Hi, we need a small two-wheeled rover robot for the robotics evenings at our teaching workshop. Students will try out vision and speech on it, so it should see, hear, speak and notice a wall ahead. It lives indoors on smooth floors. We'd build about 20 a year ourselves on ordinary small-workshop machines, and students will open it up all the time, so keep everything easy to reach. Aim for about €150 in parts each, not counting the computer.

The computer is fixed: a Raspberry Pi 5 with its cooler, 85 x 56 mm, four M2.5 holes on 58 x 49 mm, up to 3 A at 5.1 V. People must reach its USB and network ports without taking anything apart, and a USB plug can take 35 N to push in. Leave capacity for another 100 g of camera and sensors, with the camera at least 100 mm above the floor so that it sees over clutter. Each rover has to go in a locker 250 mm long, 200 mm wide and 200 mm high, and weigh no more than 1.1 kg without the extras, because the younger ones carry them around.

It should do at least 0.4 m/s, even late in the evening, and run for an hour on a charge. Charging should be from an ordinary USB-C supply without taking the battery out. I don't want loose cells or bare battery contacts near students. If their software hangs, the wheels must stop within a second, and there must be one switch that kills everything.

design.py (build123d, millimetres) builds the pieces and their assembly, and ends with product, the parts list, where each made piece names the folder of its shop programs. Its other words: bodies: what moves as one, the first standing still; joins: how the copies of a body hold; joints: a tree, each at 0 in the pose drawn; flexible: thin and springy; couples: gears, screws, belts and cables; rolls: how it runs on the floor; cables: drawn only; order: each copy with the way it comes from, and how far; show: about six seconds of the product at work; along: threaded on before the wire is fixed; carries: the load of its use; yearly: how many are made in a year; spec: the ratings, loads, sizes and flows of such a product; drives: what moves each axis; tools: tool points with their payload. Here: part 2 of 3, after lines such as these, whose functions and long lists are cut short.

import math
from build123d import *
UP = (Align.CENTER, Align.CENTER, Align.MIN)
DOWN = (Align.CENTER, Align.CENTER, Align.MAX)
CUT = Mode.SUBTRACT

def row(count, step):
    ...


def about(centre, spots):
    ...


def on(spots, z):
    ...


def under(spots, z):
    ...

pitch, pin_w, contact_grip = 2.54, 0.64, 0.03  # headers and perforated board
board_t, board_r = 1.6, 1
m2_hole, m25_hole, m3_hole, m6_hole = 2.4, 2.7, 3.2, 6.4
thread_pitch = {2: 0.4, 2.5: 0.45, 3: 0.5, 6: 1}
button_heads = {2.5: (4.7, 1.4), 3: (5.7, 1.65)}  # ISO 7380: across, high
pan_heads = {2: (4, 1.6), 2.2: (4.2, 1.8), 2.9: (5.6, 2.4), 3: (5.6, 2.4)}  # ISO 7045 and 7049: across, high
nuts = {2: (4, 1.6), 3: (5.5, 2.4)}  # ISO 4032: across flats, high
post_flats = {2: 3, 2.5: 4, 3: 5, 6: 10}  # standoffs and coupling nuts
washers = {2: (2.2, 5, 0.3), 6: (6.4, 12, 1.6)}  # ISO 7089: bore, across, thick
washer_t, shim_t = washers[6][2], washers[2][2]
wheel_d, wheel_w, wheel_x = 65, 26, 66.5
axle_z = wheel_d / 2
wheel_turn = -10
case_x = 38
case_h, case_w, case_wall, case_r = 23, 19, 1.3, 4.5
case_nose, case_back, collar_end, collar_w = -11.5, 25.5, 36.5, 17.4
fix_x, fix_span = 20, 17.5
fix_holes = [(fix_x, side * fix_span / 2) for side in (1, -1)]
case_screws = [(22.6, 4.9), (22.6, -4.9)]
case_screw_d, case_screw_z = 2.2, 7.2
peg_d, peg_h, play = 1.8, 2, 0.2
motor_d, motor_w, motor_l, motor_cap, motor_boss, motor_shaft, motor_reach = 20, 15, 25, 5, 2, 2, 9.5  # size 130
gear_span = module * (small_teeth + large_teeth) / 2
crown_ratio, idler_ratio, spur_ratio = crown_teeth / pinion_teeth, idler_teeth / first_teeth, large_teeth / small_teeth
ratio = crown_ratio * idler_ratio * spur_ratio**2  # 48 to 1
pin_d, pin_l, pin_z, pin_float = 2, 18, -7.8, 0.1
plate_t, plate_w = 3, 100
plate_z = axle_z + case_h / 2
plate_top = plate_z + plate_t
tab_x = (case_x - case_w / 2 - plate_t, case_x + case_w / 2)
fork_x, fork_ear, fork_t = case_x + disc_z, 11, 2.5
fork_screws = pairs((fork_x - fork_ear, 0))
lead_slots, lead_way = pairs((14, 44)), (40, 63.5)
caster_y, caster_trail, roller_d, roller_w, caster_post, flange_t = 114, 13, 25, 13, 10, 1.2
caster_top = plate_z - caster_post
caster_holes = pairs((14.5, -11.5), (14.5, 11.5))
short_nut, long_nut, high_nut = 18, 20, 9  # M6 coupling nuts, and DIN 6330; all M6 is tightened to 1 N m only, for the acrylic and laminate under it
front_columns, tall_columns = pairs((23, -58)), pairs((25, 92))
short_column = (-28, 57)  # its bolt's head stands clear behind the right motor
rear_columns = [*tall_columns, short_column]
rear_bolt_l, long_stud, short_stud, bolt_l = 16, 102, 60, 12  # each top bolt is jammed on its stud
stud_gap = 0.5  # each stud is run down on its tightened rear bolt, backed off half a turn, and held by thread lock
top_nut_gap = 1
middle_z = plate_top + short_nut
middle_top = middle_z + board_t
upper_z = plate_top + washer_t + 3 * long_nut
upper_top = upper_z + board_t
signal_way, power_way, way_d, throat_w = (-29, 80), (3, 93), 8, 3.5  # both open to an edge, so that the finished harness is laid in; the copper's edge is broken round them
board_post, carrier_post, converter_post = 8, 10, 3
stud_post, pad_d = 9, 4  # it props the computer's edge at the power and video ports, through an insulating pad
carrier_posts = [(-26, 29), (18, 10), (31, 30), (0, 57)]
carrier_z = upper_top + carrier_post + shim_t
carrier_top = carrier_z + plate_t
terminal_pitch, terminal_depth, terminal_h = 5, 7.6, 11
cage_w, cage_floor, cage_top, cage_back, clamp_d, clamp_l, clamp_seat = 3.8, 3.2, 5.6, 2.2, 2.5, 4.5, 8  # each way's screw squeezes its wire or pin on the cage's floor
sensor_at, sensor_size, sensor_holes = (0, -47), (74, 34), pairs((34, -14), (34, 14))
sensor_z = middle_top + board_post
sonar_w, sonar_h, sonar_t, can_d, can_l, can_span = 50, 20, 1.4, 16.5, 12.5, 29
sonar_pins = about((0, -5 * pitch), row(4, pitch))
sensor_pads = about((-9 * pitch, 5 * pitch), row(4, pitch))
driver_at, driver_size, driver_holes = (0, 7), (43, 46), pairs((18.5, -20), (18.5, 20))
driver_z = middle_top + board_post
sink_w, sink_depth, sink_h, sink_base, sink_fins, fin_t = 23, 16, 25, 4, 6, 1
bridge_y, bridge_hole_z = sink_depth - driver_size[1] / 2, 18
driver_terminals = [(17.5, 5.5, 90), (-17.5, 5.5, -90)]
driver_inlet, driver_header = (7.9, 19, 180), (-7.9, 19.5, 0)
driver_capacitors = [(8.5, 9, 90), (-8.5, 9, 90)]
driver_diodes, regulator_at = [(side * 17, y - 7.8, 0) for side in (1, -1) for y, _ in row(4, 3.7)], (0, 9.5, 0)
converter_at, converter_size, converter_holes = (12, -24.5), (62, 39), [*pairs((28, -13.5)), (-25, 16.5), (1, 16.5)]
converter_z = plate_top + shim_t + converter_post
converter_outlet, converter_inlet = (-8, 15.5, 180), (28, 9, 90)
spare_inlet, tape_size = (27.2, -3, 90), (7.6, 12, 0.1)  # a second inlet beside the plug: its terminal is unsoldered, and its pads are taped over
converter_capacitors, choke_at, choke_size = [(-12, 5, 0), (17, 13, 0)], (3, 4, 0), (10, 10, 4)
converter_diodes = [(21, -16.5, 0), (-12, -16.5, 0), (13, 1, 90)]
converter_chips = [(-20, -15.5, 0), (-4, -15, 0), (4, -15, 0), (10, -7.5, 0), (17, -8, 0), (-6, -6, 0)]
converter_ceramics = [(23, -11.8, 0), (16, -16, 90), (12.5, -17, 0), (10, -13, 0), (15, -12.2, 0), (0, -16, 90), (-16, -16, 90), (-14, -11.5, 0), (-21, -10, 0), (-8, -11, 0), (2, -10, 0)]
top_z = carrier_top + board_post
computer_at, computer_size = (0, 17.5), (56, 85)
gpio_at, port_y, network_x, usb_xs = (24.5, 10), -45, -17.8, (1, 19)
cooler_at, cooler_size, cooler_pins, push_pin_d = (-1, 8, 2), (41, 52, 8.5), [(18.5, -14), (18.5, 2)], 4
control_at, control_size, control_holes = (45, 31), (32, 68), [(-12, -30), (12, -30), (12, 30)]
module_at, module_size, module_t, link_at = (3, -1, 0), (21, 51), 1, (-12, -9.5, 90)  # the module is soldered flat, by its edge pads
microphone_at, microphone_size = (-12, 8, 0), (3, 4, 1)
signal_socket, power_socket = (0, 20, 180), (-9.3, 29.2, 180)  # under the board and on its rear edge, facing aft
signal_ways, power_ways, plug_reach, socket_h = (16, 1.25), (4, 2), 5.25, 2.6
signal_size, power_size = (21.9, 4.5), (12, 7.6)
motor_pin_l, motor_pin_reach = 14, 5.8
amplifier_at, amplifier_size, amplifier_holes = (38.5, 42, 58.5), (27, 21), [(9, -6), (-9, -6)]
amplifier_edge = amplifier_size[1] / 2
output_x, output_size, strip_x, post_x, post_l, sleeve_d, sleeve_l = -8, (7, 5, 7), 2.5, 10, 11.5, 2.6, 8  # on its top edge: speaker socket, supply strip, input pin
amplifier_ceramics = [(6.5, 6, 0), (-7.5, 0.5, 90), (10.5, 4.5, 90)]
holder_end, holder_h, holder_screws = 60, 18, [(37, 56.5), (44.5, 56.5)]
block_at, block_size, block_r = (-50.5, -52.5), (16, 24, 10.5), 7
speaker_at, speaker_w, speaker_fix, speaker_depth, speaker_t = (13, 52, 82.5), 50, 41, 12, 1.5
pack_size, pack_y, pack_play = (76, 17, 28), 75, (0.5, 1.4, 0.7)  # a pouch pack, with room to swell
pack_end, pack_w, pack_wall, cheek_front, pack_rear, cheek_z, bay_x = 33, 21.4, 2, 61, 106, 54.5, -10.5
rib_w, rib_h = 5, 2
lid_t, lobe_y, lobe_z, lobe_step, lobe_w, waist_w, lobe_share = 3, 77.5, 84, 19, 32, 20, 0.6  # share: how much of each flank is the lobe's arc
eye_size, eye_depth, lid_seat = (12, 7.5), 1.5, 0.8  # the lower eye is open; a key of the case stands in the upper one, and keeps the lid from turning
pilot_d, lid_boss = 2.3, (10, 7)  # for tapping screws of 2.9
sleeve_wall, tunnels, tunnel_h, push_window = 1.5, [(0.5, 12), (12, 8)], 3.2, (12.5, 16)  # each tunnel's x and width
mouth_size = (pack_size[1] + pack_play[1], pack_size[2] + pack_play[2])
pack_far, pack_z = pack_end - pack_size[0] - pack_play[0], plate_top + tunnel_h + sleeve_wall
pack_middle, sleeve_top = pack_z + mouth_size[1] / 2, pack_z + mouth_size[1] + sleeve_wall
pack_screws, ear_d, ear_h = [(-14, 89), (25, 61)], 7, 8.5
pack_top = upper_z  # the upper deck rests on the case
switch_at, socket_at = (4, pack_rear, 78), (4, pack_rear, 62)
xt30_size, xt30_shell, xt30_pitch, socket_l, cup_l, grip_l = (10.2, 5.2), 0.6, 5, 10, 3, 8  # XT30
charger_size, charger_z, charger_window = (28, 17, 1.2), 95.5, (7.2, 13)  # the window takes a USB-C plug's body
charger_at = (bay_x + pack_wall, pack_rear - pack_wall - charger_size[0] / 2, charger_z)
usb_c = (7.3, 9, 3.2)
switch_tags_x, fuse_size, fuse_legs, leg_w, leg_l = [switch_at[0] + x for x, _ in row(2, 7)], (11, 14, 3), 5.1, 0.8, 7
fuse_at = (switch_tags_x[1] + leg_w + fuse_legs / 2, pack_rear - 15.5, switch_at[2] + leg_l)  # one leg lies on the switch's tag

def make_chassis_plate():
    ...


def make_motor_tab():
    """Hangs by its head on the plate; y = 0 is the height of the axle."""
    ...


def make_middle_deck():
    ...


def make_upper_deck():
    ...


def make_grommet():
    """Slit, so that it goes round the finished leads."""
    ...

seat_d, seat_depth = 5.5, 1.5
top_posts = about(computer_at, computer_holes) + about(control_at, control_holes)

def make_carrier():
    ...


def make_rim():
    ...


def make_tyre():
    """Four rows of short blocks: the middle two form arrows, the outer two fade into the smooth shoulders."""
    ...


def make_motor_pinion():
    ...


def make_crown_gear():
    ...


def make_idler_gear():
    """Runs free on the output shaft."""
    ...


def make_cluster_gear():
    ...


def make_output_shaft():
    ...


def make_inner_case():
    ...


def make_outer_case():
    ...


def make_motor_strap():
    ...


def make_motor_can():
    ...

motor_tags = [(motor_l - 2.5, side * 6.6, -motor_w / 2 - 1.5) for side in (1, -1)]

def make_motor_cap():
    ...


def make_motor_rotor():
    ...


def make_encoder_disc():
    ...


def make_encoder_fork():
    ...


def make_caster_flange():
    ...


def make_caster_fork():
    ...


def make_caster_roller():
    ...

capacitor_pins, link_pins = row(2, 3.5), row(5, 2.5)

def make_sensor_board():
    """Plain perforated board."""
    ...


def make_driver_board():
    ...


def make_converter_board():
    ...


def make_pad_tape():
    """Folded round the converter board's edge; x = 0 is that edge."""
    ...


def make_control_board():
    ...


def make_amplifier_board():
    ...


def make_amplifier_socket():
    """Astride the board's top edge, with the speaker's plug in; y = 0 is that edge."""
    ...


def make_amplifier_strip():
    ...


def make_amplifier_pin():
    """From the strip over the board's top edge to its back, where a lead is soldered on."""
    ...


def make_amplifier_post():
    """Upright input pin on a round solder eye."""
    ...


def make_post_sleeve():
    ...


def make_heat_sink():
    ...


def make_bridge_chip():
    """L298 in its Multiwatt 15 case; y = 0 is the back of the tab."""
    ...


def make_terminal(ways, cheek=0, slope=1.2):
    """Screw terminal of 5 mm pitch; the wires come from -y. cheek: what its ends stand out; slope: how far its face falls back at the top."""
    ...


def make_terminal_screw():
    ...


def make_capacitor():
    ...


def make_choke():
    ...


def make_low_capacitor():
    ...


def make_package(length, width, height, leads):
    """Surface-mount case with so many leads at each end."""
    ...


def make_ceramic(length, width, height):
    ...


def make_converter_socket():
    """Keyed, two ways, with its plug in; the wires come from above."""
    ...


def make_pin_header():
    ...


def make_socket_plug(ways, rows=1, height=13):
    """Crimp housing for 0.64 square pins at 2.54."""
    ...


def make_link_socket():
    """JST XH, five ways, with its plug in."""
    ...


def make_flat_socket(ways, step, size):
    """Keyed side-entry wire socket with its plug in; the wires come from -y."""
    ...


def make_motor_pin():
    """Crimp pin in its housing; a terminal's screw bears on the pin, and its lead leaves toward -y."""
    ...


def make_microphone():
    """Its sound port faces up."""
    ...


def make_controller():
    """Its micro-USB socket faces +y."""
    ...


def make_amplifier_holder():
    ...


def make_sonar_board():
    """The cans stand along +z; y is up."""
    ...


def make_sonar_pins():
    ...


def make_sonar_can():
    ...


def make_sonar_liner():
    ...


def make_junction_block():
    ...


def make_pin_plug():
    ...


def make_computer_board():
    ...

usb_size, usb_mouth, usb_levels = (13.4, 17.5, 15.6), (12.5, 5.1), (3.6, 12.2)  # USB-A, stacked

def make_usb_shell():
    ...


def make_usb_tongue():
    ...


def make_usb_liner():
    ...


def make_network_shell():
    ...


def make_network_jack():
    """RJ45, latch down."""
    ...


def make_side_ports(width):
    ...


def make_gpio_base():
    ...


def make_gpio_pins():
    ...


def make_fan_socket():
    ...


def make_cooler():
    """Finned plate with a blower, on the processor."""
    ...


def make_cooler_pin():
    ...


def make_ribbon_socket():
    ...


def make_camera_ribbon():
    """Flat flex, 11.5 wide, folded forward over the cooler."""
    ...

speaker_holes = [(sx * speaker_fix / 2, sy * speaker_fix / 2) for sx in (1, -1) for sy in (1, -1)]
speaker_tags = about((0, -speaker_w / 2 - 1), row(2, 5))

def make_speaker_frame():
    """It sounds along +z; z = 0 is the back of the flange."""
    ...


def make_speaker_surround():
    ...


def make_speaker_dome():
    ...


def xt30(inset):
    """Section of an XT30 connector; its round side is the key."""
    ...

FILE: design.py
def make_battery_case():
    """Drawn in the robot's x and y; z = 0 is the plate."""
    high, front, back, inner = pack_top - plate_top, pack_y - pack_w / 2, pack_y + pack_w / 2, pack_end - pack_wall + 0.4
    sx, sy, sz = speaker_at
    socket = Plane((socket_at[0], pack_rear, socket_at[2] - plate_top), (1, 0, 0), (0, 1, 0))
    with BuildPart() as case:
        # Sleeve of the pack, with an ear for each screw from below
        with Locations((pack_end, pack_y, 0)):
            Box(pack_end - pack_far + sleeve_wall, pack_w, sleeve_top - plate_top, align=(Align.MAX, Align.CENTER, Align.MIN))
        with BuildSketch():
            with Locations(pack_screws):
                SlotCenterToCenter(2, ear_d, rotation=90)
        extrude(amount=ear_h)
        # Tower, with its cheek, and the bay round the column with its rib
        with BuildSketch():
            with Locations((bay_x, front)):
                Rectangle(pack_end - bay_x, pack_w, align=Align.MIN)
            with Locations((pack_end, cheek_front)):
                Rectangle(pack_wall, back - cheek_front, align=(Align.MAX, Align.MIN))
        extrude(amount=high)
        with BuildSketch(Plane.XY.offset(cheek_z - plate_top)):
            with Locations((bay_x, back)):
                Rectangle(pack_end - bay_x, pack_rear - back, align=Align.MIN)
            with Locations((pack_end, pack_rear)):
                Rectangle(rib_h, rib_w, align=(Align.MIN, Align.MAX))
        extrude(amount=pack_top - cheek_z)
        # Posts of the speaker
        posts = about((sx, sz - plate_top), speaker_holes)
        with BuildSketch(Plane.XZ.offset(-sy)):
            with Locations(posts):
                Circle(3)
        extrude(amount=sy - cheek_front)
        with BuildSketch(Plane.XZ.offset(-cheek_front)):
            with Locations(posts):
                Circle(3)
            with Locations((pack_end, 0)):
                Rectangle(10, high, align=Align.MIN, mode=CUT)
        extrude(amount=cheek_front - front)
        with BuildSketch(Plane.XZ.offset(-sy)):
            with Locations(posts):
                Circle(pilot_d / 2)
        extrude(amount=-9, mode=CUT)
        # Room for the wiring, in the bay and over the sleeve
        for y, z in ((back, cheek_z), (front + pack_wall, sleeve_top)):
            with Locations((bay_x + pack_wall, y, z - plate_top)):
                Box(inner - bay_x - pack_wall, pack_rear - pack_wall - y, high, align=Align.MIN, mode=CUT)
        for x, width in tunnels:
            with Locations((x, pack_y, 0)):
                Box(width, pack_w, tunnel_h, align=UP, mode=CUT)
        # Room of the pack, with a lead-in, and a window at its far end for the plug and for a finger to push it out
        with Locations((pack_far, pack_y, pack_middle - plate_top)):
            Box(pack_end - pack_far, *mouth_size, align=(Align.MIN, Align.CENTER, Align.CENTER), mode=CUT)
            Box(2 * sleeve_wall, *push_window, mode=CUT)
        cheek = case.faces().filter_by(Plane.YZ).filter_by_position(Axis.X, pack_end - 0.01, pack_end + 0.01).sort_by(SortBy.AREA)[-1]
        chamfer(cheek.inner_wires()[0].edges(), 0.4)
        # Key of the lid, and boss of its screw
        with BuildSketch(Plane.YZ.offset(pack_end)):
            with Locations((lobe_y, lobe_z + lobe_step - plate_top)):
                Ellipse(*(size / 2 - 1.5 * play for size in eye_size))
        extrude(amount=lid_t - eye_depth)
        chamfer(case.faces(Select.LAST).filter_by(Plane.YZ).sort_by(Axis.X)[-1].edges(), 0.4)
        with Locations((pack_end, lobe_y, sleeve_top - plate_top)):
            Box(*lid_boss, lobe_z - sleeve_top + lid_boss[1] / 2, align=(Align.MAX, Align.CENTER, Align.MIN))
        with Locations((pack_end, lobe_y, lobe_z - plate_top)):
            Cylinder(pilot_d / 2, 2 * (lid_boss[0] - 1.5), rotation=(0, 90, 0), mode=CUT)
        # Rear wall: rocker switch cut-out, and the pocket of the pack's socket with a shoulder behind it
        with Locations((switch_at[0], pack_rear, switch_at[2] - plate_top)):
            Box(19.2, 2 * pack_wall + 1, 12.9, mode=CUT)
        with Locations(socket):
            Box(*(size + 2 * pack_wall for size in xt30_size), socket_l + 1, align=DOWN)
        extrude(socket * xt30(-play / 2), socket_l, dir=(0, -1, 0), mode=CUT)
        extrude(socket * xt30(1), socket_l + 1, dir=(0, -1, 0), mode=CUT)
        loft([socket * xt30(-play / 2 - 0.8), socket.offset(-0.8) * xt30(-play / 2)], mode=CUT)
        # Ledge and back stop of the charger, and its window
        with BuildSketch(Plane.YZ.offset(charger_at[0])):
            with Locations((charger_at[1], charger_z - plate_top)):
                with Locations((-pack_wall / 2, -pack_wall / 2)):
                    Rectangle(charger_size[0] + pack_wall, charger_size[1] + pack_wall)
                with Locations((-play / 2, 0)):
                    Rectangle(charger_size[0] + play, charger_size[1], mode=CUT)
        extrude(amount=pack_wall)
        with Locations((charger_at[0] + charger_size[2] + usb_c[2] / 2, pack_rear, charger_z - plate_top)):
            Box(charger_window[0], 2 * pack_wall, charger_window[1], mode=CUT)
        with Locations(pack_screws):
            Cylinder(pilot_d / 2, ear_h - 1, align=UP, mode=CUT)
    return case.part


def make_battery_lid():
    """Three lobes; x runs aft and y up from its screw."""
    end = pack_top - 0.6 - lobe_z
    crests = [Vector(lobe_w / 2, k * lobe_step) for k in (-1, 0, 1)]
    with BuildPart() as lid:
        with BuildSketch():
            with BuildLine():
                for crest, way in ((crests[0], 1), (crests[1], -1), (crests[1], 1), (crests[2], -1)):
                    waist = Vector(waist_w / 2, crest.Y + way * lobe_step / 2)
                    turn = crest + (waist - crest) * lobe_share
                    TangentArc(crest, turn, tangent=(0, way))
                    TangentArc(waist, turn, tangent=(0, -way))
                # The upper lobe ends under the deck, the lower one runs round over the pack's mouth
                TangentArc(crests[2], (lobe_w / 2 - 2.5, end), tangent=(0, 1))
                Line((lobe_w / 2 - 2.5, end), (0, end))
                Spline(crests[0], (0, pack_z - sleeve_wall - lobe_z), tangents=[(0, -1), (-1, 0)])
                mirror(about=Plane.YZ)
            make_face()
            with Locations((0, lobe_step), (0, -lobe_step)):
                Ellipse(eye_size[0] / 2, eye_size[1] / 2, mode=CUT)
        extrude(amount=lid_t, dir=(0, 0, 1))
        with Locations((0, 0, lid_t)):
            CounterBoreHole(m3_hole / 2, 4, lid_seat)
    return lid.part


def make_battery_pack():
    """Two pouch cells, welded to their protection board and shrink-wrapped with it; the lead leaves the end at x = 0."""
    with BuildPart() as pack:
        Box(*pack_size, align=(Align.MIN, Align.CENTER, Align.MIN))
        fillet(pack.edges().filter_by(Axis.X), 2.5)
    return pack.part


def make_pack_socket():
    with BuildPart() as socket:
        extrude(xt30(0), -socket_l)
        extrude(xt30(xt30_shell), -6, mode=CUT)
        with Locations([(x, 0, -socket_l) for x, _ in row(2, xt30_pitch)]):
            Cylinder(1.3, cup_l, align=DOWN)
    return socket.part


def make_pack_plug():
    with BuildPart() as plug:
        extrude(xt30(0), grip_l)
        extrude(xt30(xt30_shell - contact_grip / 2), -5.5)
    return plug.part


def make_charger():
    """Its USB-C socket faces +x."""
    length, _, thick = charger_size
    with BuildPart() as charger:
        Box(*charger_size, align=UP)
        for x, size in ((-6, (5, 5, 3)), (1.5, (4, 4, 1))):
            with Locations((x, 0, thick)):
                Box(*size, align=UP)
        for wall, depth, mode in ((0, usb_c[0], Mode.ADD), (0.3, usb_c[0] - 1, CUT)):
            with BuildSketch(Plane.YZ.offset(length / 2)):
                with Locations((0, thick + usb_c[2] / 2)):
                    RectangleRounded(usb_c[1] - 2 * wall, usb_c[2] - 2 * wall, 1.2 - wall)
            extrude(amount=-depth, mode=mode)
    return charger.part


def make_switch():
    with BuildPart() as switch:
        Box(19, 12.7, 11, align=DOWN)
        Box(21, 15, 2, align=UP)
        with BuildSketch(Plane.XZ):
            Polygon((-8.3, 2), (8.3, 2), (8.3, 5), (0, 3.3), (-8.3, 3), align=None)
        extrude(amount=5, both=True)
        with Locations([(x, 0, -11) for x, _ in row(2, 7)]):
            Box(0.8, 4.8, 6.1, align=DOWN)
    return switch.part


def make_fuse():
    """Its legs point to -y."""
    with BuildPart() as fuse:
        with BuildSketch():
            RectangleRounded(*fuse_size[:2], 1.5, align=(Align.CENTER, Align.MIN))
        extrude(amount=fuse_size[2] / 2, both=True)
        with Locations(row(2, fuse_legs)):
            Box(leg_w, leg_l, leg_w, align=(Align.CENTER, Align.MAX, Align.CENTER))
    return fuse.part


# ================================================================ Fasteners
def hexagon(flats, height):
    with BuildPart() as body:
        with BuildSketch():
            RegularPolygon(flats / 2, 6, major_radius=False)
        extrude(amount=height)
        with BuildSketch(Plane.XZ):
            Polygon((0, 0), (flats / 2, 0), (flats * 0.6, flats * 0.06), (flats * 0.6, height - flats * 0.06), (flats / 2, height), (0, height), align=None)
        revolve(axis=Axis.Z, mode=Mode.INTERSECT)
    return body.part


def make_post(d, length):
    with BuildPart() as post:
        add(hexagon(post_flats[d], length))
        Hole(d / 2)
    return post.part


def make_nut(d):
    with BuildPart() as nut:
        add(hexagon(*nuts[d]))
        Hole(d / 2)
    return nut.part


def make_lock_nut():
    with BuildPart() as nut:
        add(make_nut(3))
        with Locations((0, 0, nuts[3][1])):
            Cone(2.6, 2.2, 1.6, align=UP)
        Hole(1.5)
    return nut.part


def make_support_pad():
    with BuildPart() as pad:
        Cylinder(pad_d / 2, board_post + seat_depth - shim_t - stud_post, align=DOWN)
    return pad.part


def make_rod(d, length):
    with BuildPart() as rod:
        Cylinder(d / 2, length, align=DOWN)
    return rod.part


def make_bolt(length):
    with BuildPart() as bolt:
        Cylinder(3, length, align=DOWN)
        chamfer(bolt.edges().sort_by(Axis.Z)[0], 0.6)
        add(hexagon(10, 4))
    return bolt.part


def make_screw(d, length):
    across, high = pan_heads[d]
    with BuildPart() as screw:
        Cylinder(across / 2, high, align=UP)
        fillet(screw.edges().sort_by(Axis.Z)[-1], high * 0.55)
        with Locations((0, 0, high)):
            for turn in (0, 90):
                Box(across / 2, d / 5, high / 2, rotation=(0, 0, turn), align=DOWN, mode=CUT)
        Cylinder(d / 2, length, align=DOWN)
        chamfer(screw.edges().sort_by(Axis.Z)[0], d * 0.12)
    return screw.part


def make_button_screw(d, length):
    across, high = button_heads[d]
    with BuildPart() as screw:
        with BuildSketch(Plane.XZ):
            Polygon((0, -length), (0.4 * d, -length), (d / 2, 0.1 * d - length), (d / 2, 0), (across / 2, 0), (across / 2, 0.3), (0.35 * across, 1), (0.2 * across, high), (0, high), align=None)
        revolve(axis=Axis.Z)
        with BuildSketch(Plane.XY.offset(high)):
            RegularPolygon(0.3 * d, 6, major_radius=False)
        extrude(amount=-1, mode=CUT)
    return screw.part


def make_washer(d):
    bore, across, thick = washers[d]
    with BuildPart() as washer:
        Cylinder(across / 2, thick, align=UP)
        Hole(bore / 2)
    return washer.part


def make_gear_pin():
    with BuildPart() as pin:
        Cylinder(pin_d / 2, pin_l, align=UP)
        chamfer(pin.edges().filter_by(GeomType.CIRCLE), 0.2)
    return pin.part


# ================================================================ Places
def standing(board, part):
    return board * Pos(part[0], part[1], board_t) * Rot(0, 0, part[2])


def clamping(board, terminals, ways=2):
    """The screws of these terminals, each run down on what it holds."""
    return [standing(board, part) * Pos(x, 0, cage_floor + pin_w + clamp_l) for part in terminals for x, _ in row(ways, terminal_pitch)]


def facing(origin, way, x_dir=(0, 1, 0)):
    return Location(Plane(origin, x_dir, way))


sides = (1, -1)
gearboxes = [facing((side * case_x, 0, axle_z), (side, 0, 0)) for side in sides]
outputs = [box * Rot(0, 0, wheel_turn) for box in gearboxes]
hubs = [output * Rot(0, 0, 90 - 90 * side) for output, side in zip(outputs, sides)]
wheels = [hub * Pos(0, 0, wheel_x - case_x) for hub in hubs]
motors = [box * Pos(case_back, 0, 0) for box in gearboxes]
rotors = [motor * Rot(-wheel_turn * ratio, 0, 0) for motor in motors]
caster = Pos(0, caster_y, caster_top)
sensor, driver, converter = Pos(*sensor_at, sensor_z), Pos(*driver_at, driver_z), Pos(*converter_at, converter_z)
computer, control = Pos(*computer_at, top_z), Pos(*control_at, top_z)
computer_top = computer * Pos(0, 0, board_t)
usb_ports = [computer_top * Pos(x, port_y, 0) for x in usb_xs]
gpio_plug = computer_top * Pos(gpio_at[0], gpio_at[1] + 8.5 * pitch, 2.1) * Rot(0, 0, 90)
sink = standing(driver, (0, bridge_y, 0))
sonar = facing((0, sensor_at[1] - sensor_size[1] / 2, sensor_z + board_t + sonar_h / 2), (0, -1, 0), (1, 0, 0))
amplifier, speaker = (facing(at, (0, -1, 0), (1, 0, 0)) for at in (amplifier_at, speaker_at))
edge_of_amplifier = amplifier * Pos(0, amplifier_edge, 0)
lid = facing((pack_end, lobe_y, lobe_z), (1, 0, 0))
block_plug = Pos(block_at[0], block_at[1], plate_top + block_size[2])
deck_posts = about(sensor_at, sensor_holes) + about(driver_at, driver_holes)
caster_posts, converter_posts = about((0, caster_y), caster_holes), about(converter_at, converter_holes)
column_foot = plate_top + washer_t
top_nut_z = upper_top + 2 * short_nut + top_nut_gap
stud_foot = plate_z - washer_t + rear_bolt_l + stud_gap
pack_socket, charger = facing(socket_at, (0, 1, 0), (1, 0, 0)), facing(charger_at, (1, 0, 0))
signal_plug, power_plug = control * Pos(*signal_socket[:2]) * Rot(0, 180, signal_socket[2]), standing(control, power_socket)
motor_pins = [standing(driver, driver_terminals[0]) * Pos(x, -play - terminal_depth / 2, cage_floor + pin_w / 2) for x, _ in row(2, terminal_pitch)]

if __name__ == "__main__":
    tab, rim, tyre, disc, fork = make_motor_tab(), make_rim(), make_tyre(), make_encoder_disc(), make_encoder_fork()
    inner_case, outer_case, strap, gear_pin = make_inner_case(), make_outer_case(), make_motor_strap(), make_gear_pin()
    pinion, crown, idler, cluster, shaft = make_motor_pinion(), make_crown_gear(), make_idler_gear(), make_cluster_gear(), make_output_shaft()
    can, cap, rotor, motor_pin = make_motor_can(), make_motor_cap(), make_motor_rotor(), make_motor_pin()
    terminal, capacitor, sonar_can, sonar_liner = make_terminal(2), make_capacitor(), make_sonar_can(), make_sonar_liner()
    usb_shell, usb_tongue, usb_liner, video_port = make_usb_shell(), make_usb_tongue(), make_usb_liner(), make_side_ports(6.5)
    broad_terminal, terminal_screw, low_capacitor, amplifier_pin = make_terminal(2, 0.6, 0.4), make_terminal_screw(), make_low_capacitor(), make_amplifier_pin()
    small_diode, large_diode, chip = make_package(4.3, 2.6, 2.1, 1), make_package(4.3, 3.6, 2.3, 1), make_package(3.9, 4.9, 1.6, 4)  # SMA, SMB, SO-8
    small_ceramic, large_ceramic = make_ceramic(2, 1.25, 0.8), make_ceramic(3.2, 1.6, 1.6)  # 0805, 1206
    cooler_pin, shim = make_cooler_pin(), make_washer(2)
    short_post, long_post, deck_post, top_post = make_post(6, short_nut), make_post(6, long_nut), make_post(2, board_post), make_post(2.5, board_post)
    lift_post, low_post, tail_post = make_post(2, carrier_post), make_post(2, converter_post), make_post(3, caster_post)
    bolt, deck_bolt, rear_bolt = make_bolt(bolt_l), make_bolt(10), make_bolt(rear_bolt_l)
    washer, long_rod, m2_nut, m3_nut = make_washer(6), make_rod(6, long_stud), make_nut(2), make_lock_nut()
    m2x5, m2x12, button = make_screw(2, 5), make_screw(2, 12), make_button_screw(2.5, 5)
    m3x5, m3x8, m3x10, m3x30 = make_screw(3, 5), make_screw(3, 8), make_screw(3, 10), make_button_screw(3, 30)
    case_screw, board_screw, tapper = make_screw(case_screw_d, 13), make_screw(2.2, 6.5), make_screw(2.9, 9.5)

    assembly = Compound(children=[
        Pos(0, 0, plate_z) * make_chassis_plate(),  # Chassis plate-1
        *[facing((side * (x + plate_t / 2) - plate_t / 2, fix_x, axle_z), (1, 0, 0)) * tab for side in sides for x in tab_x],  # Motor tab
        *[box * inner_case for box in gearboxes],  # Inner case
        *[box * outer_case for box in gearboxes],  # Outer case
        *[box * Pos(x, y, case_screw_z) * case_screw for box in gearboxes for x, y in case_screws],  # Case screw
        *[box * strap for box in gearboxes],  # Motor strap
        *[motor * can for motor in motors],  # Motor can
        *[motor * cap for motor in motors],  # Motor cap
        *[place * rotor for place in rotors],  # Motor rotor
        *[place * Pos(-motor_reach, 0, 0) * Rot(0, 90, 0) * pinion for place in rotors],  # Motor pinion
        *[box * Pos(gear_span, 0, pin_z) * gear_pin for box in gearboxes],  # Gear pin
        *[box * Pos(gear_span, 0, 0) * Rot(0, 0, -wheel_turn * ratio / crown_ratio) * crown for box in gearboxes],  # Crown gear
        *[box * Rot(0, 0, wheel_turn * spur_ratio**2) * idler for box in gearboxes],  # Idler gear
        *[box * Pos(gear_span, 0, 0) * Rot(0, 0, -wheel_turn * spur_ratio) * cluster for box in gearboxes],  # Cluster gear
        *[place * shaft for place in outputs],  # Output shaft
        *[place * disc for place in outputs],  # Encoder disc
        *[place * rim for place in wheels],  # Rim
        *[place * tyre for place in wheels],  # Tyre
        *[box * Pos(x, y, case_w / 2 + plate_t) * m3x30 for box in gearboxes for x, y in fix_holes],  # Motor screw
        *[box * Pos(x, y, -case_w / 2 - plate_t) * Rot(180, 0, 0) * m3_nut for box in gearboxes for x, y in fix_holes],  # Nut M3
        *[Pos(side * fork_x, 0, plate_top) * Rot(0, 0, 90 - 90 * side) * fork for side in sides],  # Encoder fork
        *[place * m3x10 for place in on(fork_screws, plate_top + fork_t)],  # Fork screw
        *[place * m3_nut for place in under(fork_screws, plate_z)],  # Nut M3
        caster * make_caster_flange(),  # Caster flange-1
        caster * make_caster_fork(),  # Caster fork-1
        facing((0, caster_y + caster_trail, roller_d / 2), (1, 0, 0)) * make_caster_roller(),  # Caster roller-1
        *[place * tail_post for place in on(caster_posts, caster_top)],  # Caster standoff
        *[place * m3x5 for place in under(caster_posts, caster_top - flange_t)],  # Flange screw
        *[place * m3x8 for place in on(caster_posts, plate_top)],  # Tail screw
        converter * make_converter_board(),  # Converter board-1
        converter * Pos(converter_size[0] / 2, spare_inlet[1], 0) * make_pad_tape(),  # Pad tape-1
        standing(converter, converter_outlet) * broad_terminal,  # Converter terminal-1
        *[place * terminal_screw for place in clamping(converter, [converter_outlet])],  # Converter terminal screw
        standing(converter, converter_inlet) * make_converter_socket(),  # Converter socket-1
        *[standing(converter, part) * low_capacitor for part in converter_capacitors],  # Converter capacitor
        *[standing(converter, part) * large_diode for part in converter_diodes],  # Converter diode
        *[standing(converter, part) * chip for part in converter_chips],  # Converter chip
        *[standing(converter, part) * large_ceramic for part in converter_ceramics],  # Converter ceramic
        standing(converter, choke_at) * make_choke(),  # Choke-1
        *[place * low_post for place in on(converter_posts, plate_top + shim_t)],  # Converter standoff
        *[place * shim for place in on(converter_posts, plate_top) + under(converter_posts, plate_z)],  # Small washer
        *[place * m2x12 for place in on(converter_posts, converter_z + board_t)],  # Converter screw
        *[place * m2_nut for place in under(converter_posts, plate_z - shim_t)],  # Nut M2
        Pos(*block_at, plate_top) * make_junction_block(),  # Junction block-1
        block_plug * make_pin_plug(),  # Junction plug-1
        *[place * short_post for place in on(front_columns, plate_top)],  # Short coupling
        *[place * bolt for place in under(front_columns, plate_z - washer_t)],  # Column bolt
        *[place * deck_bolt for place in on(front_columns, middle_top)],  # Deck bolt
        Pos(0, 0, middle_z) * make_middle_deck(),  # Middle deck-1
        *[place * deck_post for place in on(deck_posts, middle_top)],  # Deck standoff
        *[place * m2x5 for place in under(deck_posts, middle_z) + on(deck_posts, sensor_z + board_t)],  # Board screw
        sensor * make_sensor_board(),  # Sensor board-1
        sonar * make_sonar_board(),  # Sonar board-1
        sonar * make_sonar_pins(),  # Sonar pins-1
        *[sonar * Pos(x, 0, 0) * sonar_can for x, _ in row(2, can_span)],  # Sonar can
        *[sonar * Pos(x, 0, 0) * sonar_liner for x, _ in row(2, can_span)],  # Sonar liner
        driver * make_driver_board(),  # Driver board-1
        sink * make_heat_sink(),  # Heat sink-1
        sink * make_bridge_chip(),  # Bridge chip-1
        sink * Pos(0, 1.6, bridge_hole_z) * Rot(-90, 0, 0) * m3x5,  # Sink screw-1
        *[standing(driver, part) * terminal for part in driver_terminals],  # Terminal
        standing(driver, driver_inlet) * make_terminal(3),  # Supply terminal-1
        *[place * terminal_screw for place in clamping(driver, driver_terminals) + clamping(driver, [driver_inlet], 3)],  # Terminal screw
        *[standing(driver, part) * capacitor for part in driver_capacitors],  # Capacitor
        *[standing(driver, part) * small_diode for part in driver_diodes],  # Driver diode
        standing(driver, regulator_at) * make_package(6.1, 6.5, 2.3, 2),  # Regulator-1
        standing(driver, driver_header) * make_pin_header(),  # Driver header-1
        standing(driver, driver_header) * Pos(0, 0, pitch) * make_socket_plug(6),  # Driver plug-1
        *[place * motor_pin for place in motor_pins],  # Motor pin
        Pos(0, 0, plate_top) * make_amplifier_holder(),  # Amplifier holder-1
        amplifier * make_amplifier_board(),  # Amplifier board-1
        edge_of_amplifier * Pos(output_x, 0, 0) * make_amplifier_socket(),  # Amplifier socket-1
        edge_of_amplifier * Pos(strip_x, 0, 0) * make_amplifier_strip(),  # Amplifier strip-1
        *[edge_of_amplifier * Pos(strip_x + x, 0, 0) * amplifier_pin for x, _ in row(4, pitch)],  # Amplifier pin
        edge_of_amplifier * Pos(post_x, 0, 0) * make_amplifier_post(),  # Amplifier post-1
        edge_of_amplifier * Pos(post_x, post_l - sleeve_l - 1, board_t + 0.7) * Rot(-90, 0, 0) * make_post_sleeve(),  # Post sleeve-1
        *[standing(amplifier, part) * small_ceramic for part in amplifier_ceramics],  # Amplifier ceramic
        *[amplifier * Pos(x, y, board_t) * board_screw for x, y in amplifier_holes],  # Amplifier screw
        *[place * tapper for place in under(holder_screws + pack_screws, plate_z)],  # Tapping screw
        Pos(0, 0, plate_top) * make_battery_case(),  # Battery case-1
        lid * make_battery_lid(),  # Battery lid-1
        lid * Pos(0, 0, lid_t - lid_seat) * tapper,  # Lid screw-1
        Pos(pack_far + pack_play[0], pack_y, pack_z) * make_battery_pack(),  # Battery pack-1
        pack_socket * make_pack_socket(),  # Pack socket-1
        pack_socket * make_pack_plug(),  # Pack plug-1
        charger * make_charger(),  # Charger-1
        facing(switch_at, (0, 1, 0), (1, 0, 0)) * make_switch(),  # Main switch-1
        facing(fuse_at, (0, -1, 0), (1, 0, 0)) * make_fuse(),  # Fuse-1
        speaker * make_speaker_frame(),  # Speaker frame-1
        speaker * make_speaker_surround(),  # Speaker surround-1
        speaker * make_speaker_dome(),  # Speaker dome-1
        *[speaker * Pos(x, y, speaker_t) * tapper for x, y in speaker_holes],  # Speaker screw
        *[place * washer for place in on(rear_columns, plate_top) + under(rear_columns + front_columns, plate_z)],  # Washer
        *[place * rear_bolt for place in under(rear_columns, plate_z - washer_t)],  # Rear bolt
        *[place * long_post for k in range(3) for place in on(rear_columns, column_foot + k * long_nut)],  # Long coupling
        *[place * short_post for k in range(2) for place in on(tall_columns, upper_top + k * short_nut)],  # Short coupling
        *[place * long_post for place in on(tall_columns, top_nut_z)],  # Long coupling
        *[place * long_rod for place in on(tall_columns, stud_foot + long_stud)],  # Long stud
        Pos(*short_column, stud_foot + short_stud) * make_rod(6, short_stud),  # Short stud-1
        Pos(*short_column, upper_top) * make_post(6, high_nut),  # Column nut-1
        *[place * bolt for place in on(tall_columns, stud_foot + long_stud + bolt_l)],  # Top bolt
        Pos(0, 0, upper_z) * make_upper_deck(),  # Upper deck-1
        Pos(*power_way, upper_z) * make_grommet(),  # Grommet-1
        *[place * lift_post for place in on(carrier_posts, upper_top)],  # Carrier standoff
        *[place * m2x5 for place in under(carrier_posts, upper_z)],  # Board screw
        Pos(0, 0, carrier_z) * make_carrier(),  # Carrier-1
        *[place * m2x5 for place in on(carrier_posts[1:], carrier_top - seat_depth + shim_t)],  # Carrier screw
        *[place * shim for place in under(carrier_posts, carrier_z) + on(carrier_posts, carrier_top - seat_depth)],  # Small washer
        Pos(*carrier_posts[0], carrier_top + 4) * make_rod(2, 12),  # Carrier stud-1
        Pos(*carrier_posts[0], carrier_top - seat_depth + shim_t) * make_post(2, stud_post),  # Stud standoff-1
        Pos(*carrier_posts[0], top_z) * make_support_pad(),  # Support pad-1
        *[place * top_post for place in on(top_posts, carrier_top)],  # Top standoff
        *[place * button for place in under(top_posts, carrier_z + seat_depth)],  # Standoff screw
        *[place * button for place in on(top_posts, top_z + board_t)],  # Top screw
        computer * make_computer_board(),  # Computer board-1
        *[port * usb_shell for port in usb_ports],  # USB shell
        *[port * Pos(0, 0, z) * usb_liner for port in usb_ports for z in usb_levels],  # USB liner
        *[usb_ports[0] * Pos(0, 0, z) * usb_tongue for z in usb_levels],  # USB 3 tongue
        *[usb_ports[1] * Pos(0, 0, z) * usb_tongue for z in usb_levels],  # USB 2 tongue
        computer_top * Pos(network_x, port_y, 0) * make_network_shell(),  # Network shell-1
        computer_top * Pos(network_x, port_y, 0) * make_network_jack(),  # Network jack-1
        computer_top * Pos(-29, 31, 0) * make_side_ports(9),  # Power port-1
        *[computer_top * Pos(-29, y, 0) * video_port for y in (16.5, 3)],  # Video port
        computer_top * Pos(*gpio_at, 0) * make_gpio_base(),  # GPIO base-1
        computer_top * Pos(*gpio_at, 2) * make_gpio_pins(),  # GPIO pins-1
        computer_top * Pos(25, -24.4, 0) * Rot(0, 0, 90) * make_fan_socket(),  # Fan socket-1
        computer_top * Pos(13.5, 40, 0) * make_ribbon_socket(),  # Ribbon socket-1
        computer_top * Pos(*cooler_at) * make_cooler(),  # Cooler-1
        *[computer_top * Pos(*cooler_at) * place * cooler_pin for place in on(cooler_pins, 2)],  # Cooler pin
        computer_top * Pos(13.5, 40, 0) * make_camera_ribbon(),  # Camera ribbon-1
        gpio_plug * make_socket_plug(3, 2),  # Computer plug-1
        control * make_control_board(),  # Control board-1
        standing(control, module_at) * make_controller(),  # Controller-1
        standing(control, link_at) * make_link_socket(),  # Link socket-1
        standing(control, microphone_at) * make_microphone(),  # Microphone-1

        signal_plug * make_flat_socket(*signal_ways, signal_size),  # Signal socket-1
        power_plug * make_flat_socket(*power_ways, power_size),  # Power socket-1
    ])


# ================================================================ Wiring
def lead(d, colour, *corners, bend=None):
    """A wire on the chassis along straight runs, each corner rounded as widely as there is room for, or to bend, or to a radius given after its x, y and z."""
    spots, radii = [Vector(*tuple(c)[:3]) for c in corners], [(*c, bend or 60)[3] for c in corners]
    runs = [b - a for a, b in zip(spots, spots[1:])]
    turns = [0, *(math.tan(math.radians(a.get_angle(b)) / 2) for a, b in zip(runs, runs[1:])), 0]
    widest = [run.length / max(a + b, 1e-6) for run, a, b in zip(runs, turns, turns[1:])]
    marks = [(spots[0], runs[0])]
    for k in range(1, len(runs)):
        back = turns[k] * min(widest[k - 1], widest[k], radii[k])
        marks += [(spots[k] - runs[k - 1].normalized() * back, runs[k - 1]), (spots[k] + runs[k].normalized() * back, runs[k])]
    marks.append((spots[-1], runs[-1]))
    marks = [m for k, m in enumerate(marks) if k in (0, len(marks) - 1) or (m[0] - marks[k - 1][0]).length > 0.5 and (m[0] - spots[-1]).length > 0.5]
    return {"d": d, "finish": f"{colour} plastic", "through": [["chassis", [round(v, 2) for v in at], [round(v, 3) for v in way.normalized()]] for at, way in marks]}


def spot(place, *at):
    return (place * Pos(*at)).position


def mouth(board, terminal, way, ways=2, aside=0):
    """Where the wire sits in a screw terminal."""
    return spot(standing(board, terminal), row(ways, terminal_pitch)[way][0] + aside, 2 - terminal_depth / 2, (cage_floor + cage_top) / 2)


def out_of(at, x=0, y=0, z=0):
    return at, at + Vector(x, y, z)


def into(at, x=0, y=0, z=0):
    return at + Vector(x, y, z), at


def to_signal_socket(dx, dy, way, low, lane):
    """Over the pack's sleeve, up through the deck's open way, and along behind the computer to the controller."""
    x, y = signal_way[0] + dx, signal_way[1] + dy
    end = spot(signal_plug, (way - (signal_ways[0] - 1) / 2) * signal_ways[1], -plug_reach, socket_h / 2)
    return (x, y, low, 7.5), (x, y, end.Z + 0.4 - dx / 2, 7.5), (end.X, lane, end.Z, 7.5), end


def to_power_socket(k):
    """Up the bay behind the pack, through the grommet, round the column and over the signal leads to the controller."""
    x, y = power_way[0] + (-1, -1, 1, 1)[k], power_way[1] + (-1, 1, 1, -1)[k]
    end = spot(power_plug, -row(*power_ways)[k][0], -plug_reach, socket_h / 2)
    behind = 11 + 1.8 * k
    return (x, y, 101, 8), (x, y, upper_top + 3.5, 6), (behind, 101, 124), (behind, 93, end.Z), (behind, 79 + 1.8 * k, end.Z), (end.X, 79 + 1.8 * k, end.Z, 6), end


RED, DARK, GREEN, GREY, BROWN = "#b82630", "#17181c", "#1d7a5a", "#56605f", "#6b5348"
low_z = plate_top + tunnel_h / 2
tags = [[spot(motor, *tag) for tag in motor_tags][::side] for motor, side in zip(motors, sides)]
five_volts, five_volts_on = ([mouth(converter, converter_outlet, way, 2, aside) for way in (0, 1)] for aside in (0.9, -0.9))
battery_in, battery_on = ([mouth(driver, driver_inlet, way, 3, aside) for way in (0, 1)] for aside in (-0.85, 1))
inlet_pins = [spot(standing(converter, converter_inlet), x, 0, 5) for x, _ in row(2, 4)][::-1]
sonar_leads = [spot(sensor, x, y, 0) for x, y in sensor_pads]
supply_pins = [spot(edge_of_amplifier, strip_x + x, -2, -pin_w) for x, _ in row(2, pitch)]
audio_pin = spot(edge_of_amplifier, post_x, 1, board_t)
speaker_pins = [spot(edge_of_amplifier, output_x + x, output_size[1] / 2, 0) for x, _ in row(2, 2)]
switch_tags = [Vector(x, pack_rear - 15, switch_at[2]) for x in switch_tags_x]
fused = Vector(fuse_at) + Vector(fuse_legs / 2, 0, 0.5 - leg_l)
cups = [spot(pack_socket, x, 0, -socket_l - cup_l + 0.7) for x, _ in row(2, xt30_pitch)]
charger_pads = [spot(charger, x, -6, charger_size[2]) for x in (-2, -11)]
link_ends = [spot(standing(control, link_at), x, 0, 7.8) for x, _ in link_pins]

# Rails
#   7.4 V, 7 A: 10 A pack with its own protection -> keyed plug -> 10 A main switch -> 7 A resettable fuse -> the driver's 10 A supply terminal. The switch cuts both drives.
#     Motors (3 A) and converter (3.5 A) at their peaks take 6.5 A of it. The control board divides the voltage down (white), and the controller shuts the computer down at 6.8 V.
#   8.4 V, 1 A: USB-C socket in the rear wall -> charger -> the pack's side of the switch. The pack is charged in place, and balances its own cells.
#   7.4 V, 3.5 A: from the same two screws of the driver -> the converter's plug (red and brown). The driver makes its own 5 V for the bridge's logic.
#   5.1 V, 4 A: step-down converter -> amplifier (yellow and grey), and -> control board -> computer (the loop on top, 3 A) and ultrasonic module (ribbon, junction block).
#   3.3 V, 50 mA: regulator on the control board -> microphone and both encoder forks (green).
# Left and right motor, 0.25 A, stall 1.5 A: bridges A and B of the L298, 2 A each, by two leads each through the plate's slots. No brakes: the bridge shorts the motor.
#   The controller switches off a motor whose encoder stands still for a second, and the bridge shuts down when it is hot.
# Enables and directions: controller -> driver plug (six cores; ground is the rail's); pull-downs on the control board stop the motors when the controller is silent, and its watchdog restarts it 0.5 s after it hangs.
# Encoders, trigger and echo: the controller's pins, the echo through a divider. Commands, readings and sound: I2C at 400 kbit/s, link socket ways 5 and 1 -> the computer's pins 3 and 5 (thin black).
# Audio: microphone -> controller, on the control board; controller -> amplifier (blue) -> speaker (brown). Fan: the computer's own socket.
cables = [
    # The pack's lead, round the far column to its plug; socket, switch, fuse and driver; charger
    *[lead(2, colour, *out_of(Vector(pack_far + pack_play[0], pack_y + 1.5 - 3 * k, pack_middle), x=-8 - 3 * k), (-48 - 3 * k, 121.5 + 3 * k, socket_at[2]),
           *into(spot(pack_socket, row(2, xt30_pitch)[k][0], 0, grip_l), y=7.5 + 3 * k), bend=6.5 + 3 * k) for k, colour in enumerate((RED, DARK))],
    lead(2, RED, cups[0], switch_tags[0] + Vector(0, 2, -2.4)),
    lead(2, RED, fused, (fused.X, fused.Y, low_z), (fused.X, 42.5, low_z), (battery_in[0].X, 42.5, battery_in[0].Z), battery_in[0], bend=7),
    lead(2, DARK, cups[1] + Vector(0.6, -0.4, -1), (10.5, 92.5, low_z), (10.5, 58, low_z), (battery_in[1].X, 42.5, low_z), (battery_in[1].X, 42.5, battery_in[1].Z), battery_in[1], bend=7),
    lead(1, RED, *out_of(charger_pads[0], x=7), switch_tags[0] + Vector(0, -1, 2.4), bend=3.5),
    lead(1, DARK, *out_of(charger_pads[1], x=11), (4, 88, 88), (4, 88, 66), cups[1], bend=3.5),
    # On from the driver, round the middle deck's edge, to the converter; motors
    *[lead(1.6, colour, *out_of(battery_on[k], y=12), (battery_on[k].X, 39.8, 62 - 2 * k), (battery_on[k].X, 27 - 2 * k, 62 - 2 * k), (41 - 2 * k, 9 - k, 63 - 2 * k), (41.5 - 2 * k, -3, 63.5),
           *into(inlet_pins[k], z=5.6 + k), bend=5.5) for k, colour in enumerate((RED, BROWN))],
    *[lead(1.4, DARK, *out_of(spot(motor_pins[1 - k], 0, -motor_pin_l, 0), x=6 + 2 * k), (39 + 2 * k, 29 + 2 * k, 78), (21 - 2 * k, 43 - 2 * k, 74 + 2 * k), (20 - 2 * k, 44, 62),
           (20 - 2 * k, 44, tags[0][k].Z), tags[0][k], bend=5) for k in (0, 1)],
    *[lead(1.4, colour, *out_of(mouth(driver, driver_terminals[1], k), x=-6 - 2 * k), (-26 - 2 * k, 36 + 2 * k, 78), (2 * k - 19, 44, 72), (2 * k - 19, 44, tags[1][k].Z), tags[1][k], bend=5)
      for k, colour in enumerate((DARK, RED))],
    lead(2.4, DARK, *out_of(spot(standing(driver, driver_header), 0, 0, pitch + 13), z=8), (-15, 44, 101), (-16, 64, 101), *to_signal_socket(1.9, 0, 6.5, 101, 70.5), bend=7.5),
    # Encoders, with a service loop before the speaker; a cable of several cores ends at one way of its plug
    *[lead(1.5, GREEN, *out_of(Vector(side * fork_x, 3, plate_top + fork_t / 2), y=8), (10 + 5 * side, 24, 58), (15.5 + 1.6 * k, 39, 58, 5), (15.5 + 1.6 * k, 39, 83 - k), (38, 36 + 1.6 * k, 84),
           (58, 33 + 1.6 * k, 93), (53, 33 + 1.6 * k, 107), (28, 35 + 1.6 * k, 106), (10, 39 + 1.6 * k, 93), (8, 41 + 1.6 * k, 82), (-14, 44 + 1.6 * k, 84 + 2 * k, 5), (-14, 66, 90 + 2 * k),
           *to_signal_socket(0.2 + 1.6 * k, 2.6, 12 + k, 92 + 2 * k, 75 + 1.6 * k))
      for k, side in enumerate(sides)],
    # Ultrasonic module: wire links under the perforated board, its supply by the junction block, and the ribbon
    *[lead(0.6, DARK, *out_of(sonar_leads[pad], z=-2.2 - 0.7 * k), *into(spot(sensor, sonar_pins[pin][0], sonar_pins[pin][1] + 0.6, 0), z=-2.2 - 0.7 * k), bend=2) for k, (pad, pin) in enumerate(((3, 1), (2, 2), (1, 0), (0, 3)))],
    *[lead(1, DARK, *out_of(spot(block_plug, pitch, y, 0), z=13 - 1.2 * k), *into(sonar_leads[k], z=-5 - 1.2 * k), bend=3.5) for k, (y, _) in enumerate(row(2, pitch)[::-1])],
    *[lead(1.3, colour, *start, (-27 + k, -33 + 4 * k, 93 - 0.6 * k), (-17 - 1.4 * k, 9, 110.5 - 0.6 * k), (-15 - 1.4 * k, 38 - 2 * k, 99), (-15 - 1.4 * k, 43 - 2 * k, 78), (-16 - 1.4 * k, 62, 85),
           *to_signal_socket(-2.2, 1.3 * k - 1.95, way, 87, lane))
      for k, (colour, way, lane, start) in enumerate(zip((DARK, BROWN, GREY, "#2b3a4e"), (0, 1, 11, 10), (66.5, 68, 73.7, 72.4),
                                                         [*(out_of(spot(block_plug, 0, y, 12.5), z=8) for y, _ in row(2, pitch)), *(out_of(pad + Vector(0, 0, board_t), z=9) for pad in sonar_leads[2:])]))],
    # 5 V and the battery's reading to the controller
    *[lead(1.6, colour, *out_of(five_volts[k], y=16), (-2 - 2 * k, 46, low_z), (-2 - 2 * k, 91, low_z), (-2 - 2 * k, 91, 86), *to_power_socket(k), bend=6) for k, colour in enumerate(("#4a1d20", DARK))],
    lead(0.8, "#d8d4cc", fused + Vector(0, 0.4, 2), (13.4, 94, 84), (11, 95.5, 92), *to_power_socket(2), bend=4),
    # On to the computer: 5 V to its pins 2 and 4, ground to 6, data to 3 and the clock to 5
    *[lead(1.6, colour, *out_of(link_ends[3 - k], z=21 + k), *into(spot(gpio_plug, (1 - k) * pitch, -pitch / 2, 13), z=13.7 + k)) for k, colour in enumerate((RED, RED, DARK))],
    *[lead(0.8, DARK, *out_of(link_ends[way], z=rise + 7.3), *into(spot(gpio_plug, x, pitch / 2, 13), z=rise)) for way, x, rise in ((4, 0, 11), (0, -pitch, 16))],
    *[lead(0.8, colour, *out_of(spot(computer_top, 23.5 + 1.2 * k, -24.4, 5), z=6), (23 + k, 0, 149 - k), (16, 3, 148 - k), (12 + k, 3, 143.6)) for k, colour in enumerate((DARK, RED, "#d8d4cc"))],
    # Amplifier and speaker; these leads keep out of the pack's way
    lead(1.7, "#c39a4e", *out_of(five_volts_on[0], y=12), (5, 30, 53), (5, 54, low_z), (5, 99, low_z), (20, 101.5, 52), (39, 101, 51), (42, 91, 64), (48, 98, 90), (55, 120, 91), (57, 129, 68), (55, 108, 51),
         (47, 84, low_z), (45, 63.5, low_z, 5.2), (44, 62, 68), *into(supply_pins[0], y=7)),
    lead(1.6, GREY, *out_of(five_volts_on[1], y=9), (2, 14, 52), (2, 50, low_z), (2, 110, low_z), (30, 115, 66), (41, 136, 55), (42, 138, 26), (37, 106, 27), (*lead_way, 30), (*lead_way, 64), *into(supply_pins[1], y=7)),
    lead(1.8, "#2b2a66", *out_of(audio_pin, y=6), (57, 56, 66), (57, 62, 32), (41.5, 95, 28), (41.5, 95, 53), (29, 100, 53),
         (16.5, 100, 53), (16.5, 99, 88), *to_power_socket(3)),
    *[lead(0.9, BROWN, *out_of(speaker_pins[k], z=3), (39 + k, 44 + k, 81), (21, 44 + k, 94), (11, 45 + k, 84), (10.5 + 5 * k, 45.5, 57, 4), spot(speaker, *speaker_tags[k], 0.5)) for k in (0, 1)],
]


# ================================================================ Product
def copies(piece, *numbers):
    return [f"{piece}-{n}" for n in numbers]


def span(piece, first, last):
    return copies(piece, *range(first, last + 1))


def made(piece, material, finish, **more):
    return {piece: {"folder": piece.lower().replace(" ", "_"), "material": material, "finish": finish, **more}}


def unit(name, **parts):
    """The pieces of one bought unit: finish, material and grams of each."""
    return {piece.replace("_", " "): {"bought": name, "finish": finish, "material": material, "grams": grams} for piece, (finish, material, grams) in parts.items()}


def whole(pieces, **counts):
    """All copies of a unit's pieces: one of each, unless counted."""
    return [name for piece in pieces for name in span(piece, 1, counts.get(piece.replace(" ", "_"), 1))]


def thread(male, d, start, end):
    return {"male": male, "d": d, "pitch": thread_pitch[d], "from": list(start), "to": list(end)}


def threaded(d, length, grams):
    name = f"coupling nut M6 x {length}" if d == 6 else f"hexagon standoff M{d} x {length}, female"
    return {"bought": name, "finish": "zinc steel" if d == 6 else "brass", "material": "free-cutting steel 11SMnPb30" if d == 6 else "brass C360", "grams": grams,
            "threads": [thread(False, d, (0, 0, 0), (0, 0, length))]}


def put(names, way=(0, 0, 1), travel=30, **more):
    return {"put": [names] if isinstance(names, str) else names, "from": list(way), "travel": travel, **more}


hands = list(enumerate(zip(("left", "right"), sides), 1))
BELOW, AHEAD, ASTERN, PORT = (0, 0, -1), (0, -1, 0), (0, 1, 0), (1, 0, 0)
YELLOW, BLACK, WHITE, STEEL, ACETAL = "#e8b00f plastic", "black plastic", "white plastic", "steel DC01", "acetal (POM)"
computer_parts = ["Computer board-1", "Network shell-1", "Network jack-1", "Power port-1", "GPIO base-1", "GPIO pins-1", "Fan socket-1", "Ribbon socket-1", "Cooler-1", *span("Cooler pin", 1, 2),
                  *span("USB shell", 1, 2), *span("USB liner", 1, 4), *span("USB 3 tongue", 1, 2), *span("USB 2 tongue", 1, 2), *span("Video port", 1, 2)]


# The stock modules, each with what stands on it
FR4, EPOXY, NYLON, BLUE = "FR4", "bakelite", "PA6", "#1c56a8 plastic"
driver_pieces = unit("L298N motor driver module, 2 bridges of 2 A, 5 to 35 V, with heat sink, 5 V regulator and 10 A screw terminals",
                     Driver_board=("#a8232b plastic", FR4, 6), Heat_sink=("black anodised", "aluminium 6063-T6", 11), Bridge_chip=(BLACK, EPOXY, 5), Sink_screw=("zinc steel", STEEL, 0.6),
                     Terminal=(BLUE, NYLON, 1.2), Supply_terminal=(BLUE, NYLON, 1.8), Terminal_screw=("zinc steel", STEEL, 0.2), Capacitor=("#8c8a82 paint", "aluminium 5052-H32", 0.9),
                     Driver_diode=(BLACK, EPOXY, 0.06), Regulator=(BLACK, EPOXY, 0.3), Driver_header=(BLACK, "PBT-GF30", 0.4))
converter_pieces = unit("step-down converter module, 6 to 24 V in, 5.1 V 5 A out, with 7 A inlet plug and screw terminals",
                        Converter_board=(BLACK, FR4, 8), Converter_terminal=(BLUE, NYLON, 1.3), Converter_terminal_screw=("zinc steel", STEEL, 0.2), Converter_socket=(BLACK, NYLON, 0.6),
                        Converter_capacitor=("#8c8a82 paint", "aluminium 5052-H32", 0.4), Converter_diode=("#55565c plastic", EPOXY, 0.1), Converter_chip=("#34353a plastic", EPOXY, 0.08),
                        Converter_ceramic=("#9a927c plastic", "glass", 0.04), Choke=("#202124 plastic", "sintered steel", 2.2))
amplifier_pieces = unit("class D audio amplifier module, mono, 5 V 3 W",
                        Amplifier_board=("#14603f plastic", FR4, 1.9), Amplifier_socket=(BLACK, NYLON, 0.3), Amplifier_strip=(BLACK, "PBT-GF30", 0.1), Amplifier_pin=("tin", "brass C260", 0.03),
                        Amplifier_post=("tin", "brass C260", 0.2), Post_sleeve=("#a8453c plastic", "PVC", 0.04), Amplifier_ceramic=("#b9bba8 plastic", "glass", 0.01))
for pieces, piece, ways in ((driver_pieces, "Terminal", 2), (driver_pieces, "Supply terminal", 3), (converter_pieces, "Converter terminal", 2)):
    pieces[piece]["threads"] = [thread(False, clamp_d, (x, 0, cage_top), (x, 0, clamp_seat)) for x, _ in row(ways, terminal_pitch)]
for pieces, piece in ((driver_pieces, "Terminal screw"), (converter_pieces, "Converter terminal screw")):
    pieces[piece]["threads"] = [thread(True, clamp_d, (0, 0, 0), (0, 0, -clamp_l))]
driver_pieces["Heat sink"]["threads"] = [thread(False, 3, (0, 0, bridge_hole_z), (0, -sink_base, bridge_hole_z))]
driver_pieces["Sink screw"]["threads"] = [thread(True, 3, (0, 0, 0), (0, 0, -5))]
driver_parts = whole(driver_pieces, Terminal=2, Terminal_screw=7, Capacitor=2, Driver_diode=len(driver_diodes))
converter_parts = whole(converter_pieces, Converter_terminal_screw=2, Converter_capacitor=2, Converter_diode=len(converter_diodes),
                        Converter_chip=len(converter_chips), Converter_ceramic=len(converter_ceramics))
amplifier_parts = whole(amplifier_pieces, Amplifier_pin=4, Amplifier_ceramic=len(amplifier_ceramics))

gearmotor = dict(Inner_case=(YELLOW, "ABS", 4.5), Outer_case=(YELLOW, "ABS", 4), Case_screw=("zinc steel", STEEL, 0.4), Motor_strap=("clear", "PET", 0.6),
                 Motor_can=("zinc steel", STEEL, 10), Motor_cap=(BLACK, "PA6", 1.5), Motor_rotor=("steel", STEEL, 6), Motor_pinion=(WHITE, ACETAL, 0.1), Gear_pin=("steel", "steel C45", 0.4),
                 Crown_gear=(WHITE, ACETAL, 0.4), Idler_gear=(WHITE, ACETAL, 0.8), Cluster_gear=(WHITE, ACETAL, 0.6), Output_shaft=(WHITE, ACETAL, 1.4))
gearmotor_pieces = unit("TT geared motor 48:1, brushed DC, size 130, greased, 6 V 0.25 A, stall 1.5 A", **gearmotor)
gearmotor_pieces["Motor strap"]["flexible"] = True


def gearmotor_steps(n, hand, side):
    twins, inward = (2 * n - 1, 2 * n), (-side, 0, 0)
    parts = [name for piece in gearmotor_pieces for name in copies(piece, *(twins if piece == "Case screw" else (n,)))]
    return [
        {"group": f"{hand} gearmotor", "steps": [put(parts), put(f"Encoder disc-{n}", inward, 10)]},
        put(copies("Motor tab", *twins), travel=40), put(f"@{hand} gearmotor", BELOW, 40), put(copies("Motor screw", *twins), (side, 0, 0), 35), put(copies("Nut M3", *twins), inward, 6),
    ]


# Stages from the wheel back to the motor: joint, its piece, y of its axis, the joint before it, turns for one of that, and the piece that it meshes with
stages = [("cluster", "Cluster gear", gear_span, "wheel", -spur_ratio, "Output shaft"), ("idler", "Idler gear", 0, "cluster", -spur_ratio, "Cluster gear"),
          ("crown", "Crown gear", gear_span, "idler", -idler_ratio, "Idler gear")]

product = {
    "name": "Two-wheeled rover",
    "yearly": 20,
    "pieces": {
        **made("Chassis plate", "acrylic", "#c39a78 plastic"),  # the masking paper stays on
        **made("Motor tab", "acrylic", "#c39a78 plastic"),
        **made("Carrier", "acrylic", "#e4e4e0 plastic"),
        **made("Middle deck", "phenolic laminate", "#b27b60 plastic"),
        **made("Upper deck", "phenolic laminate", "#b27b60 plastic"),
        **made("Control board", "FR4", "#3d6b3f plastic"),
        **made("Amplifier holder", "PETG", "#14705a plastic"),
        **made("Battery case", "PETG", BLACK),
        **made("Battery lid", "PETG", "#3c3c42 plastic"),
        **gearmotor_pieces, **driver_pieces, **converter_pieces, **amplifier_pieces,
        **unit("perforated prototyping board, 2.54 mm pitch, 24 x 11 plated holes", Sensor_board=("#2f8a55 plastic", FR4, 6.8)),
        **unit("wheel 65 x 26 for TT shaft", Rim=(YELLOW, "ABS", 14), Tyre=("black rubber", "rubber NR", 17)),
        **unit("slotted disc for TT shaft, 20 slots", Encoder_disc=(BLACK, "ABS", 0.7)),
        **unit("slotted optical sensor 3.3 V 15 mA, with leads", Encoder_fork=(BLACK, "PC", 1.5)),
        **unit("swivel castor 25 mm, plate 38 x 32", Caster_flange=("zinc steel", STEEL, 15), Caster_fork=("zinc steel", STEEL, 13), Caster_roller=(WHITE, "PP", 5)),
        **unit("ultrasonic ranging module 40 kHz, 5 V 15 mA", Sonar_board=("#1f4f8f plastic", "FR4", 3.5), Sonar_pins=("tin", "brass C260", 0.2),
               Sonar_can=("aluminium", "aluminium 5052-H32", 1.7), Sonar_liner=("#34323c plastic", "ABS", 0.8)),
        **unit("Raspberry Pi 5 with active cooler, 5 V 3 A", Computer_board=("#3f7a45 plastic", "FR4", 24), USB_shell=("nickel", STEEL, 4), USB_liner=(BLACK, "PBT-GF30", 0.1),
               USB_3_tongue=("#1d62c4 plastic", "PBT-GF30", 0.3), USB_2_tongue=(BLACK, "PBT-GF30", 0.3), Network_shell=("nickel", STEEL, 4), Network_jack=(BLACK, "PBT-GF30", 2),
               Power_port=("nickel", STEEL, 0.6), Video_port=("nickel", STEEL, 0.4), GPIO_base=(BLACK, "PBT-GF30", 0.8), GPIO_pins=("#d8cdb4 paint", "brass C260", 0.8),
               Fan_socket=("#cfc2a0 plastic", "PA6", 0.2), Ribbon_socket=("#3a2c22 plastic", "PA6", 0.3), Cooler=(BLACK, "aluminium 6063-T6", 22), Cooler_pin=("#b9babd plastic", "PA6", 0.1)),
        **unit("loudspeaker 50 x 50, 4 ohm 3 W", Speaker_frame=("#77787c paint", STEEL, 42), Speaker_surround=("#26272b plastic", "ABS", 2.5), Speaker_dome=("aluminium", "aluminium 5052-H32", 0.5)),
        **unit("Raspberry Pi Pico microcontroller module", Controller=(BLACK, "FR4", 3)),
        **unit("digital microphone, MEMS, PDM, port on top, 3.3 V", Microphone=("nickel", STEEL, 0.05)),
        "Pad tape": {"bought": "polyester insulating tape, 12 mm wide", "finish": "#d8a521 plastic", "material": "PET", "grams": 0.03, "flexible": True},
        **unit("crimp plug 1 x 6, 2.54 mm", Driver_plug=(BLACK, "PA6", 0.8)),
        **unit("crimp plug 2 x 3, 2.54 mm, 3 A a pin", Computer_plug=(BLACK, "PA6", 0.8)),
        **unit("crimp pin plug 1 x 2, 2.54 mm", Junction_plug=(BLACK, "PA6", 0.3)),
        **unit("crimp pin plug 1 x 1, 2.54 mm, 3 A", Motor_pin=(BLACK, "PA6", 0.2)),
        **unit("JST XH connector, 5 ways, 3 A a pin", Link_socket=(WHITE, "PA6", 0.9)),
        **unit("keyed connector, 16 ways, 1.25 mm", Signal_socket=(BLACK, "PA6", 0.5)),
        **unit("Pico-Lock connector, 4 ways, 2 mm, 5 A a pin", Power_socket=(BLACK, "PA6", 0.3)),
        **unit("mini breadboard, self-adhesive", Junction_block=(WHITE, "ABS", 4.5)),
        **unit("lithium-polymer battery pack 2S 7.4 V 1600 mAh 10 A, welded, with protection board, balancer, thermistor and lead", Battery_pack=("#1a1630 plastic", "PVC", 78)),
        **unit("XT30 plug, 15 A, keyed", Pack_plug=(YELLOW, "PA6", 1)),
        **unit("XT30 socket, 15 A, keyed, its solder cups sleeved", Pack_socket=(YELLOW, "PA6", 1)),
        **unit("charger module, USB-C 5 V to 8.4 V 1 A, constant current and voltage, on adhesive tape", Charger=("#1f6b3a plastic", "FR4", 2.5)),
        **unit("resettable fuse, radial, 7 A hold, 16 V, its legs sleeved", Fuse=("#d8a521 plastic", EPOXY, 1)),
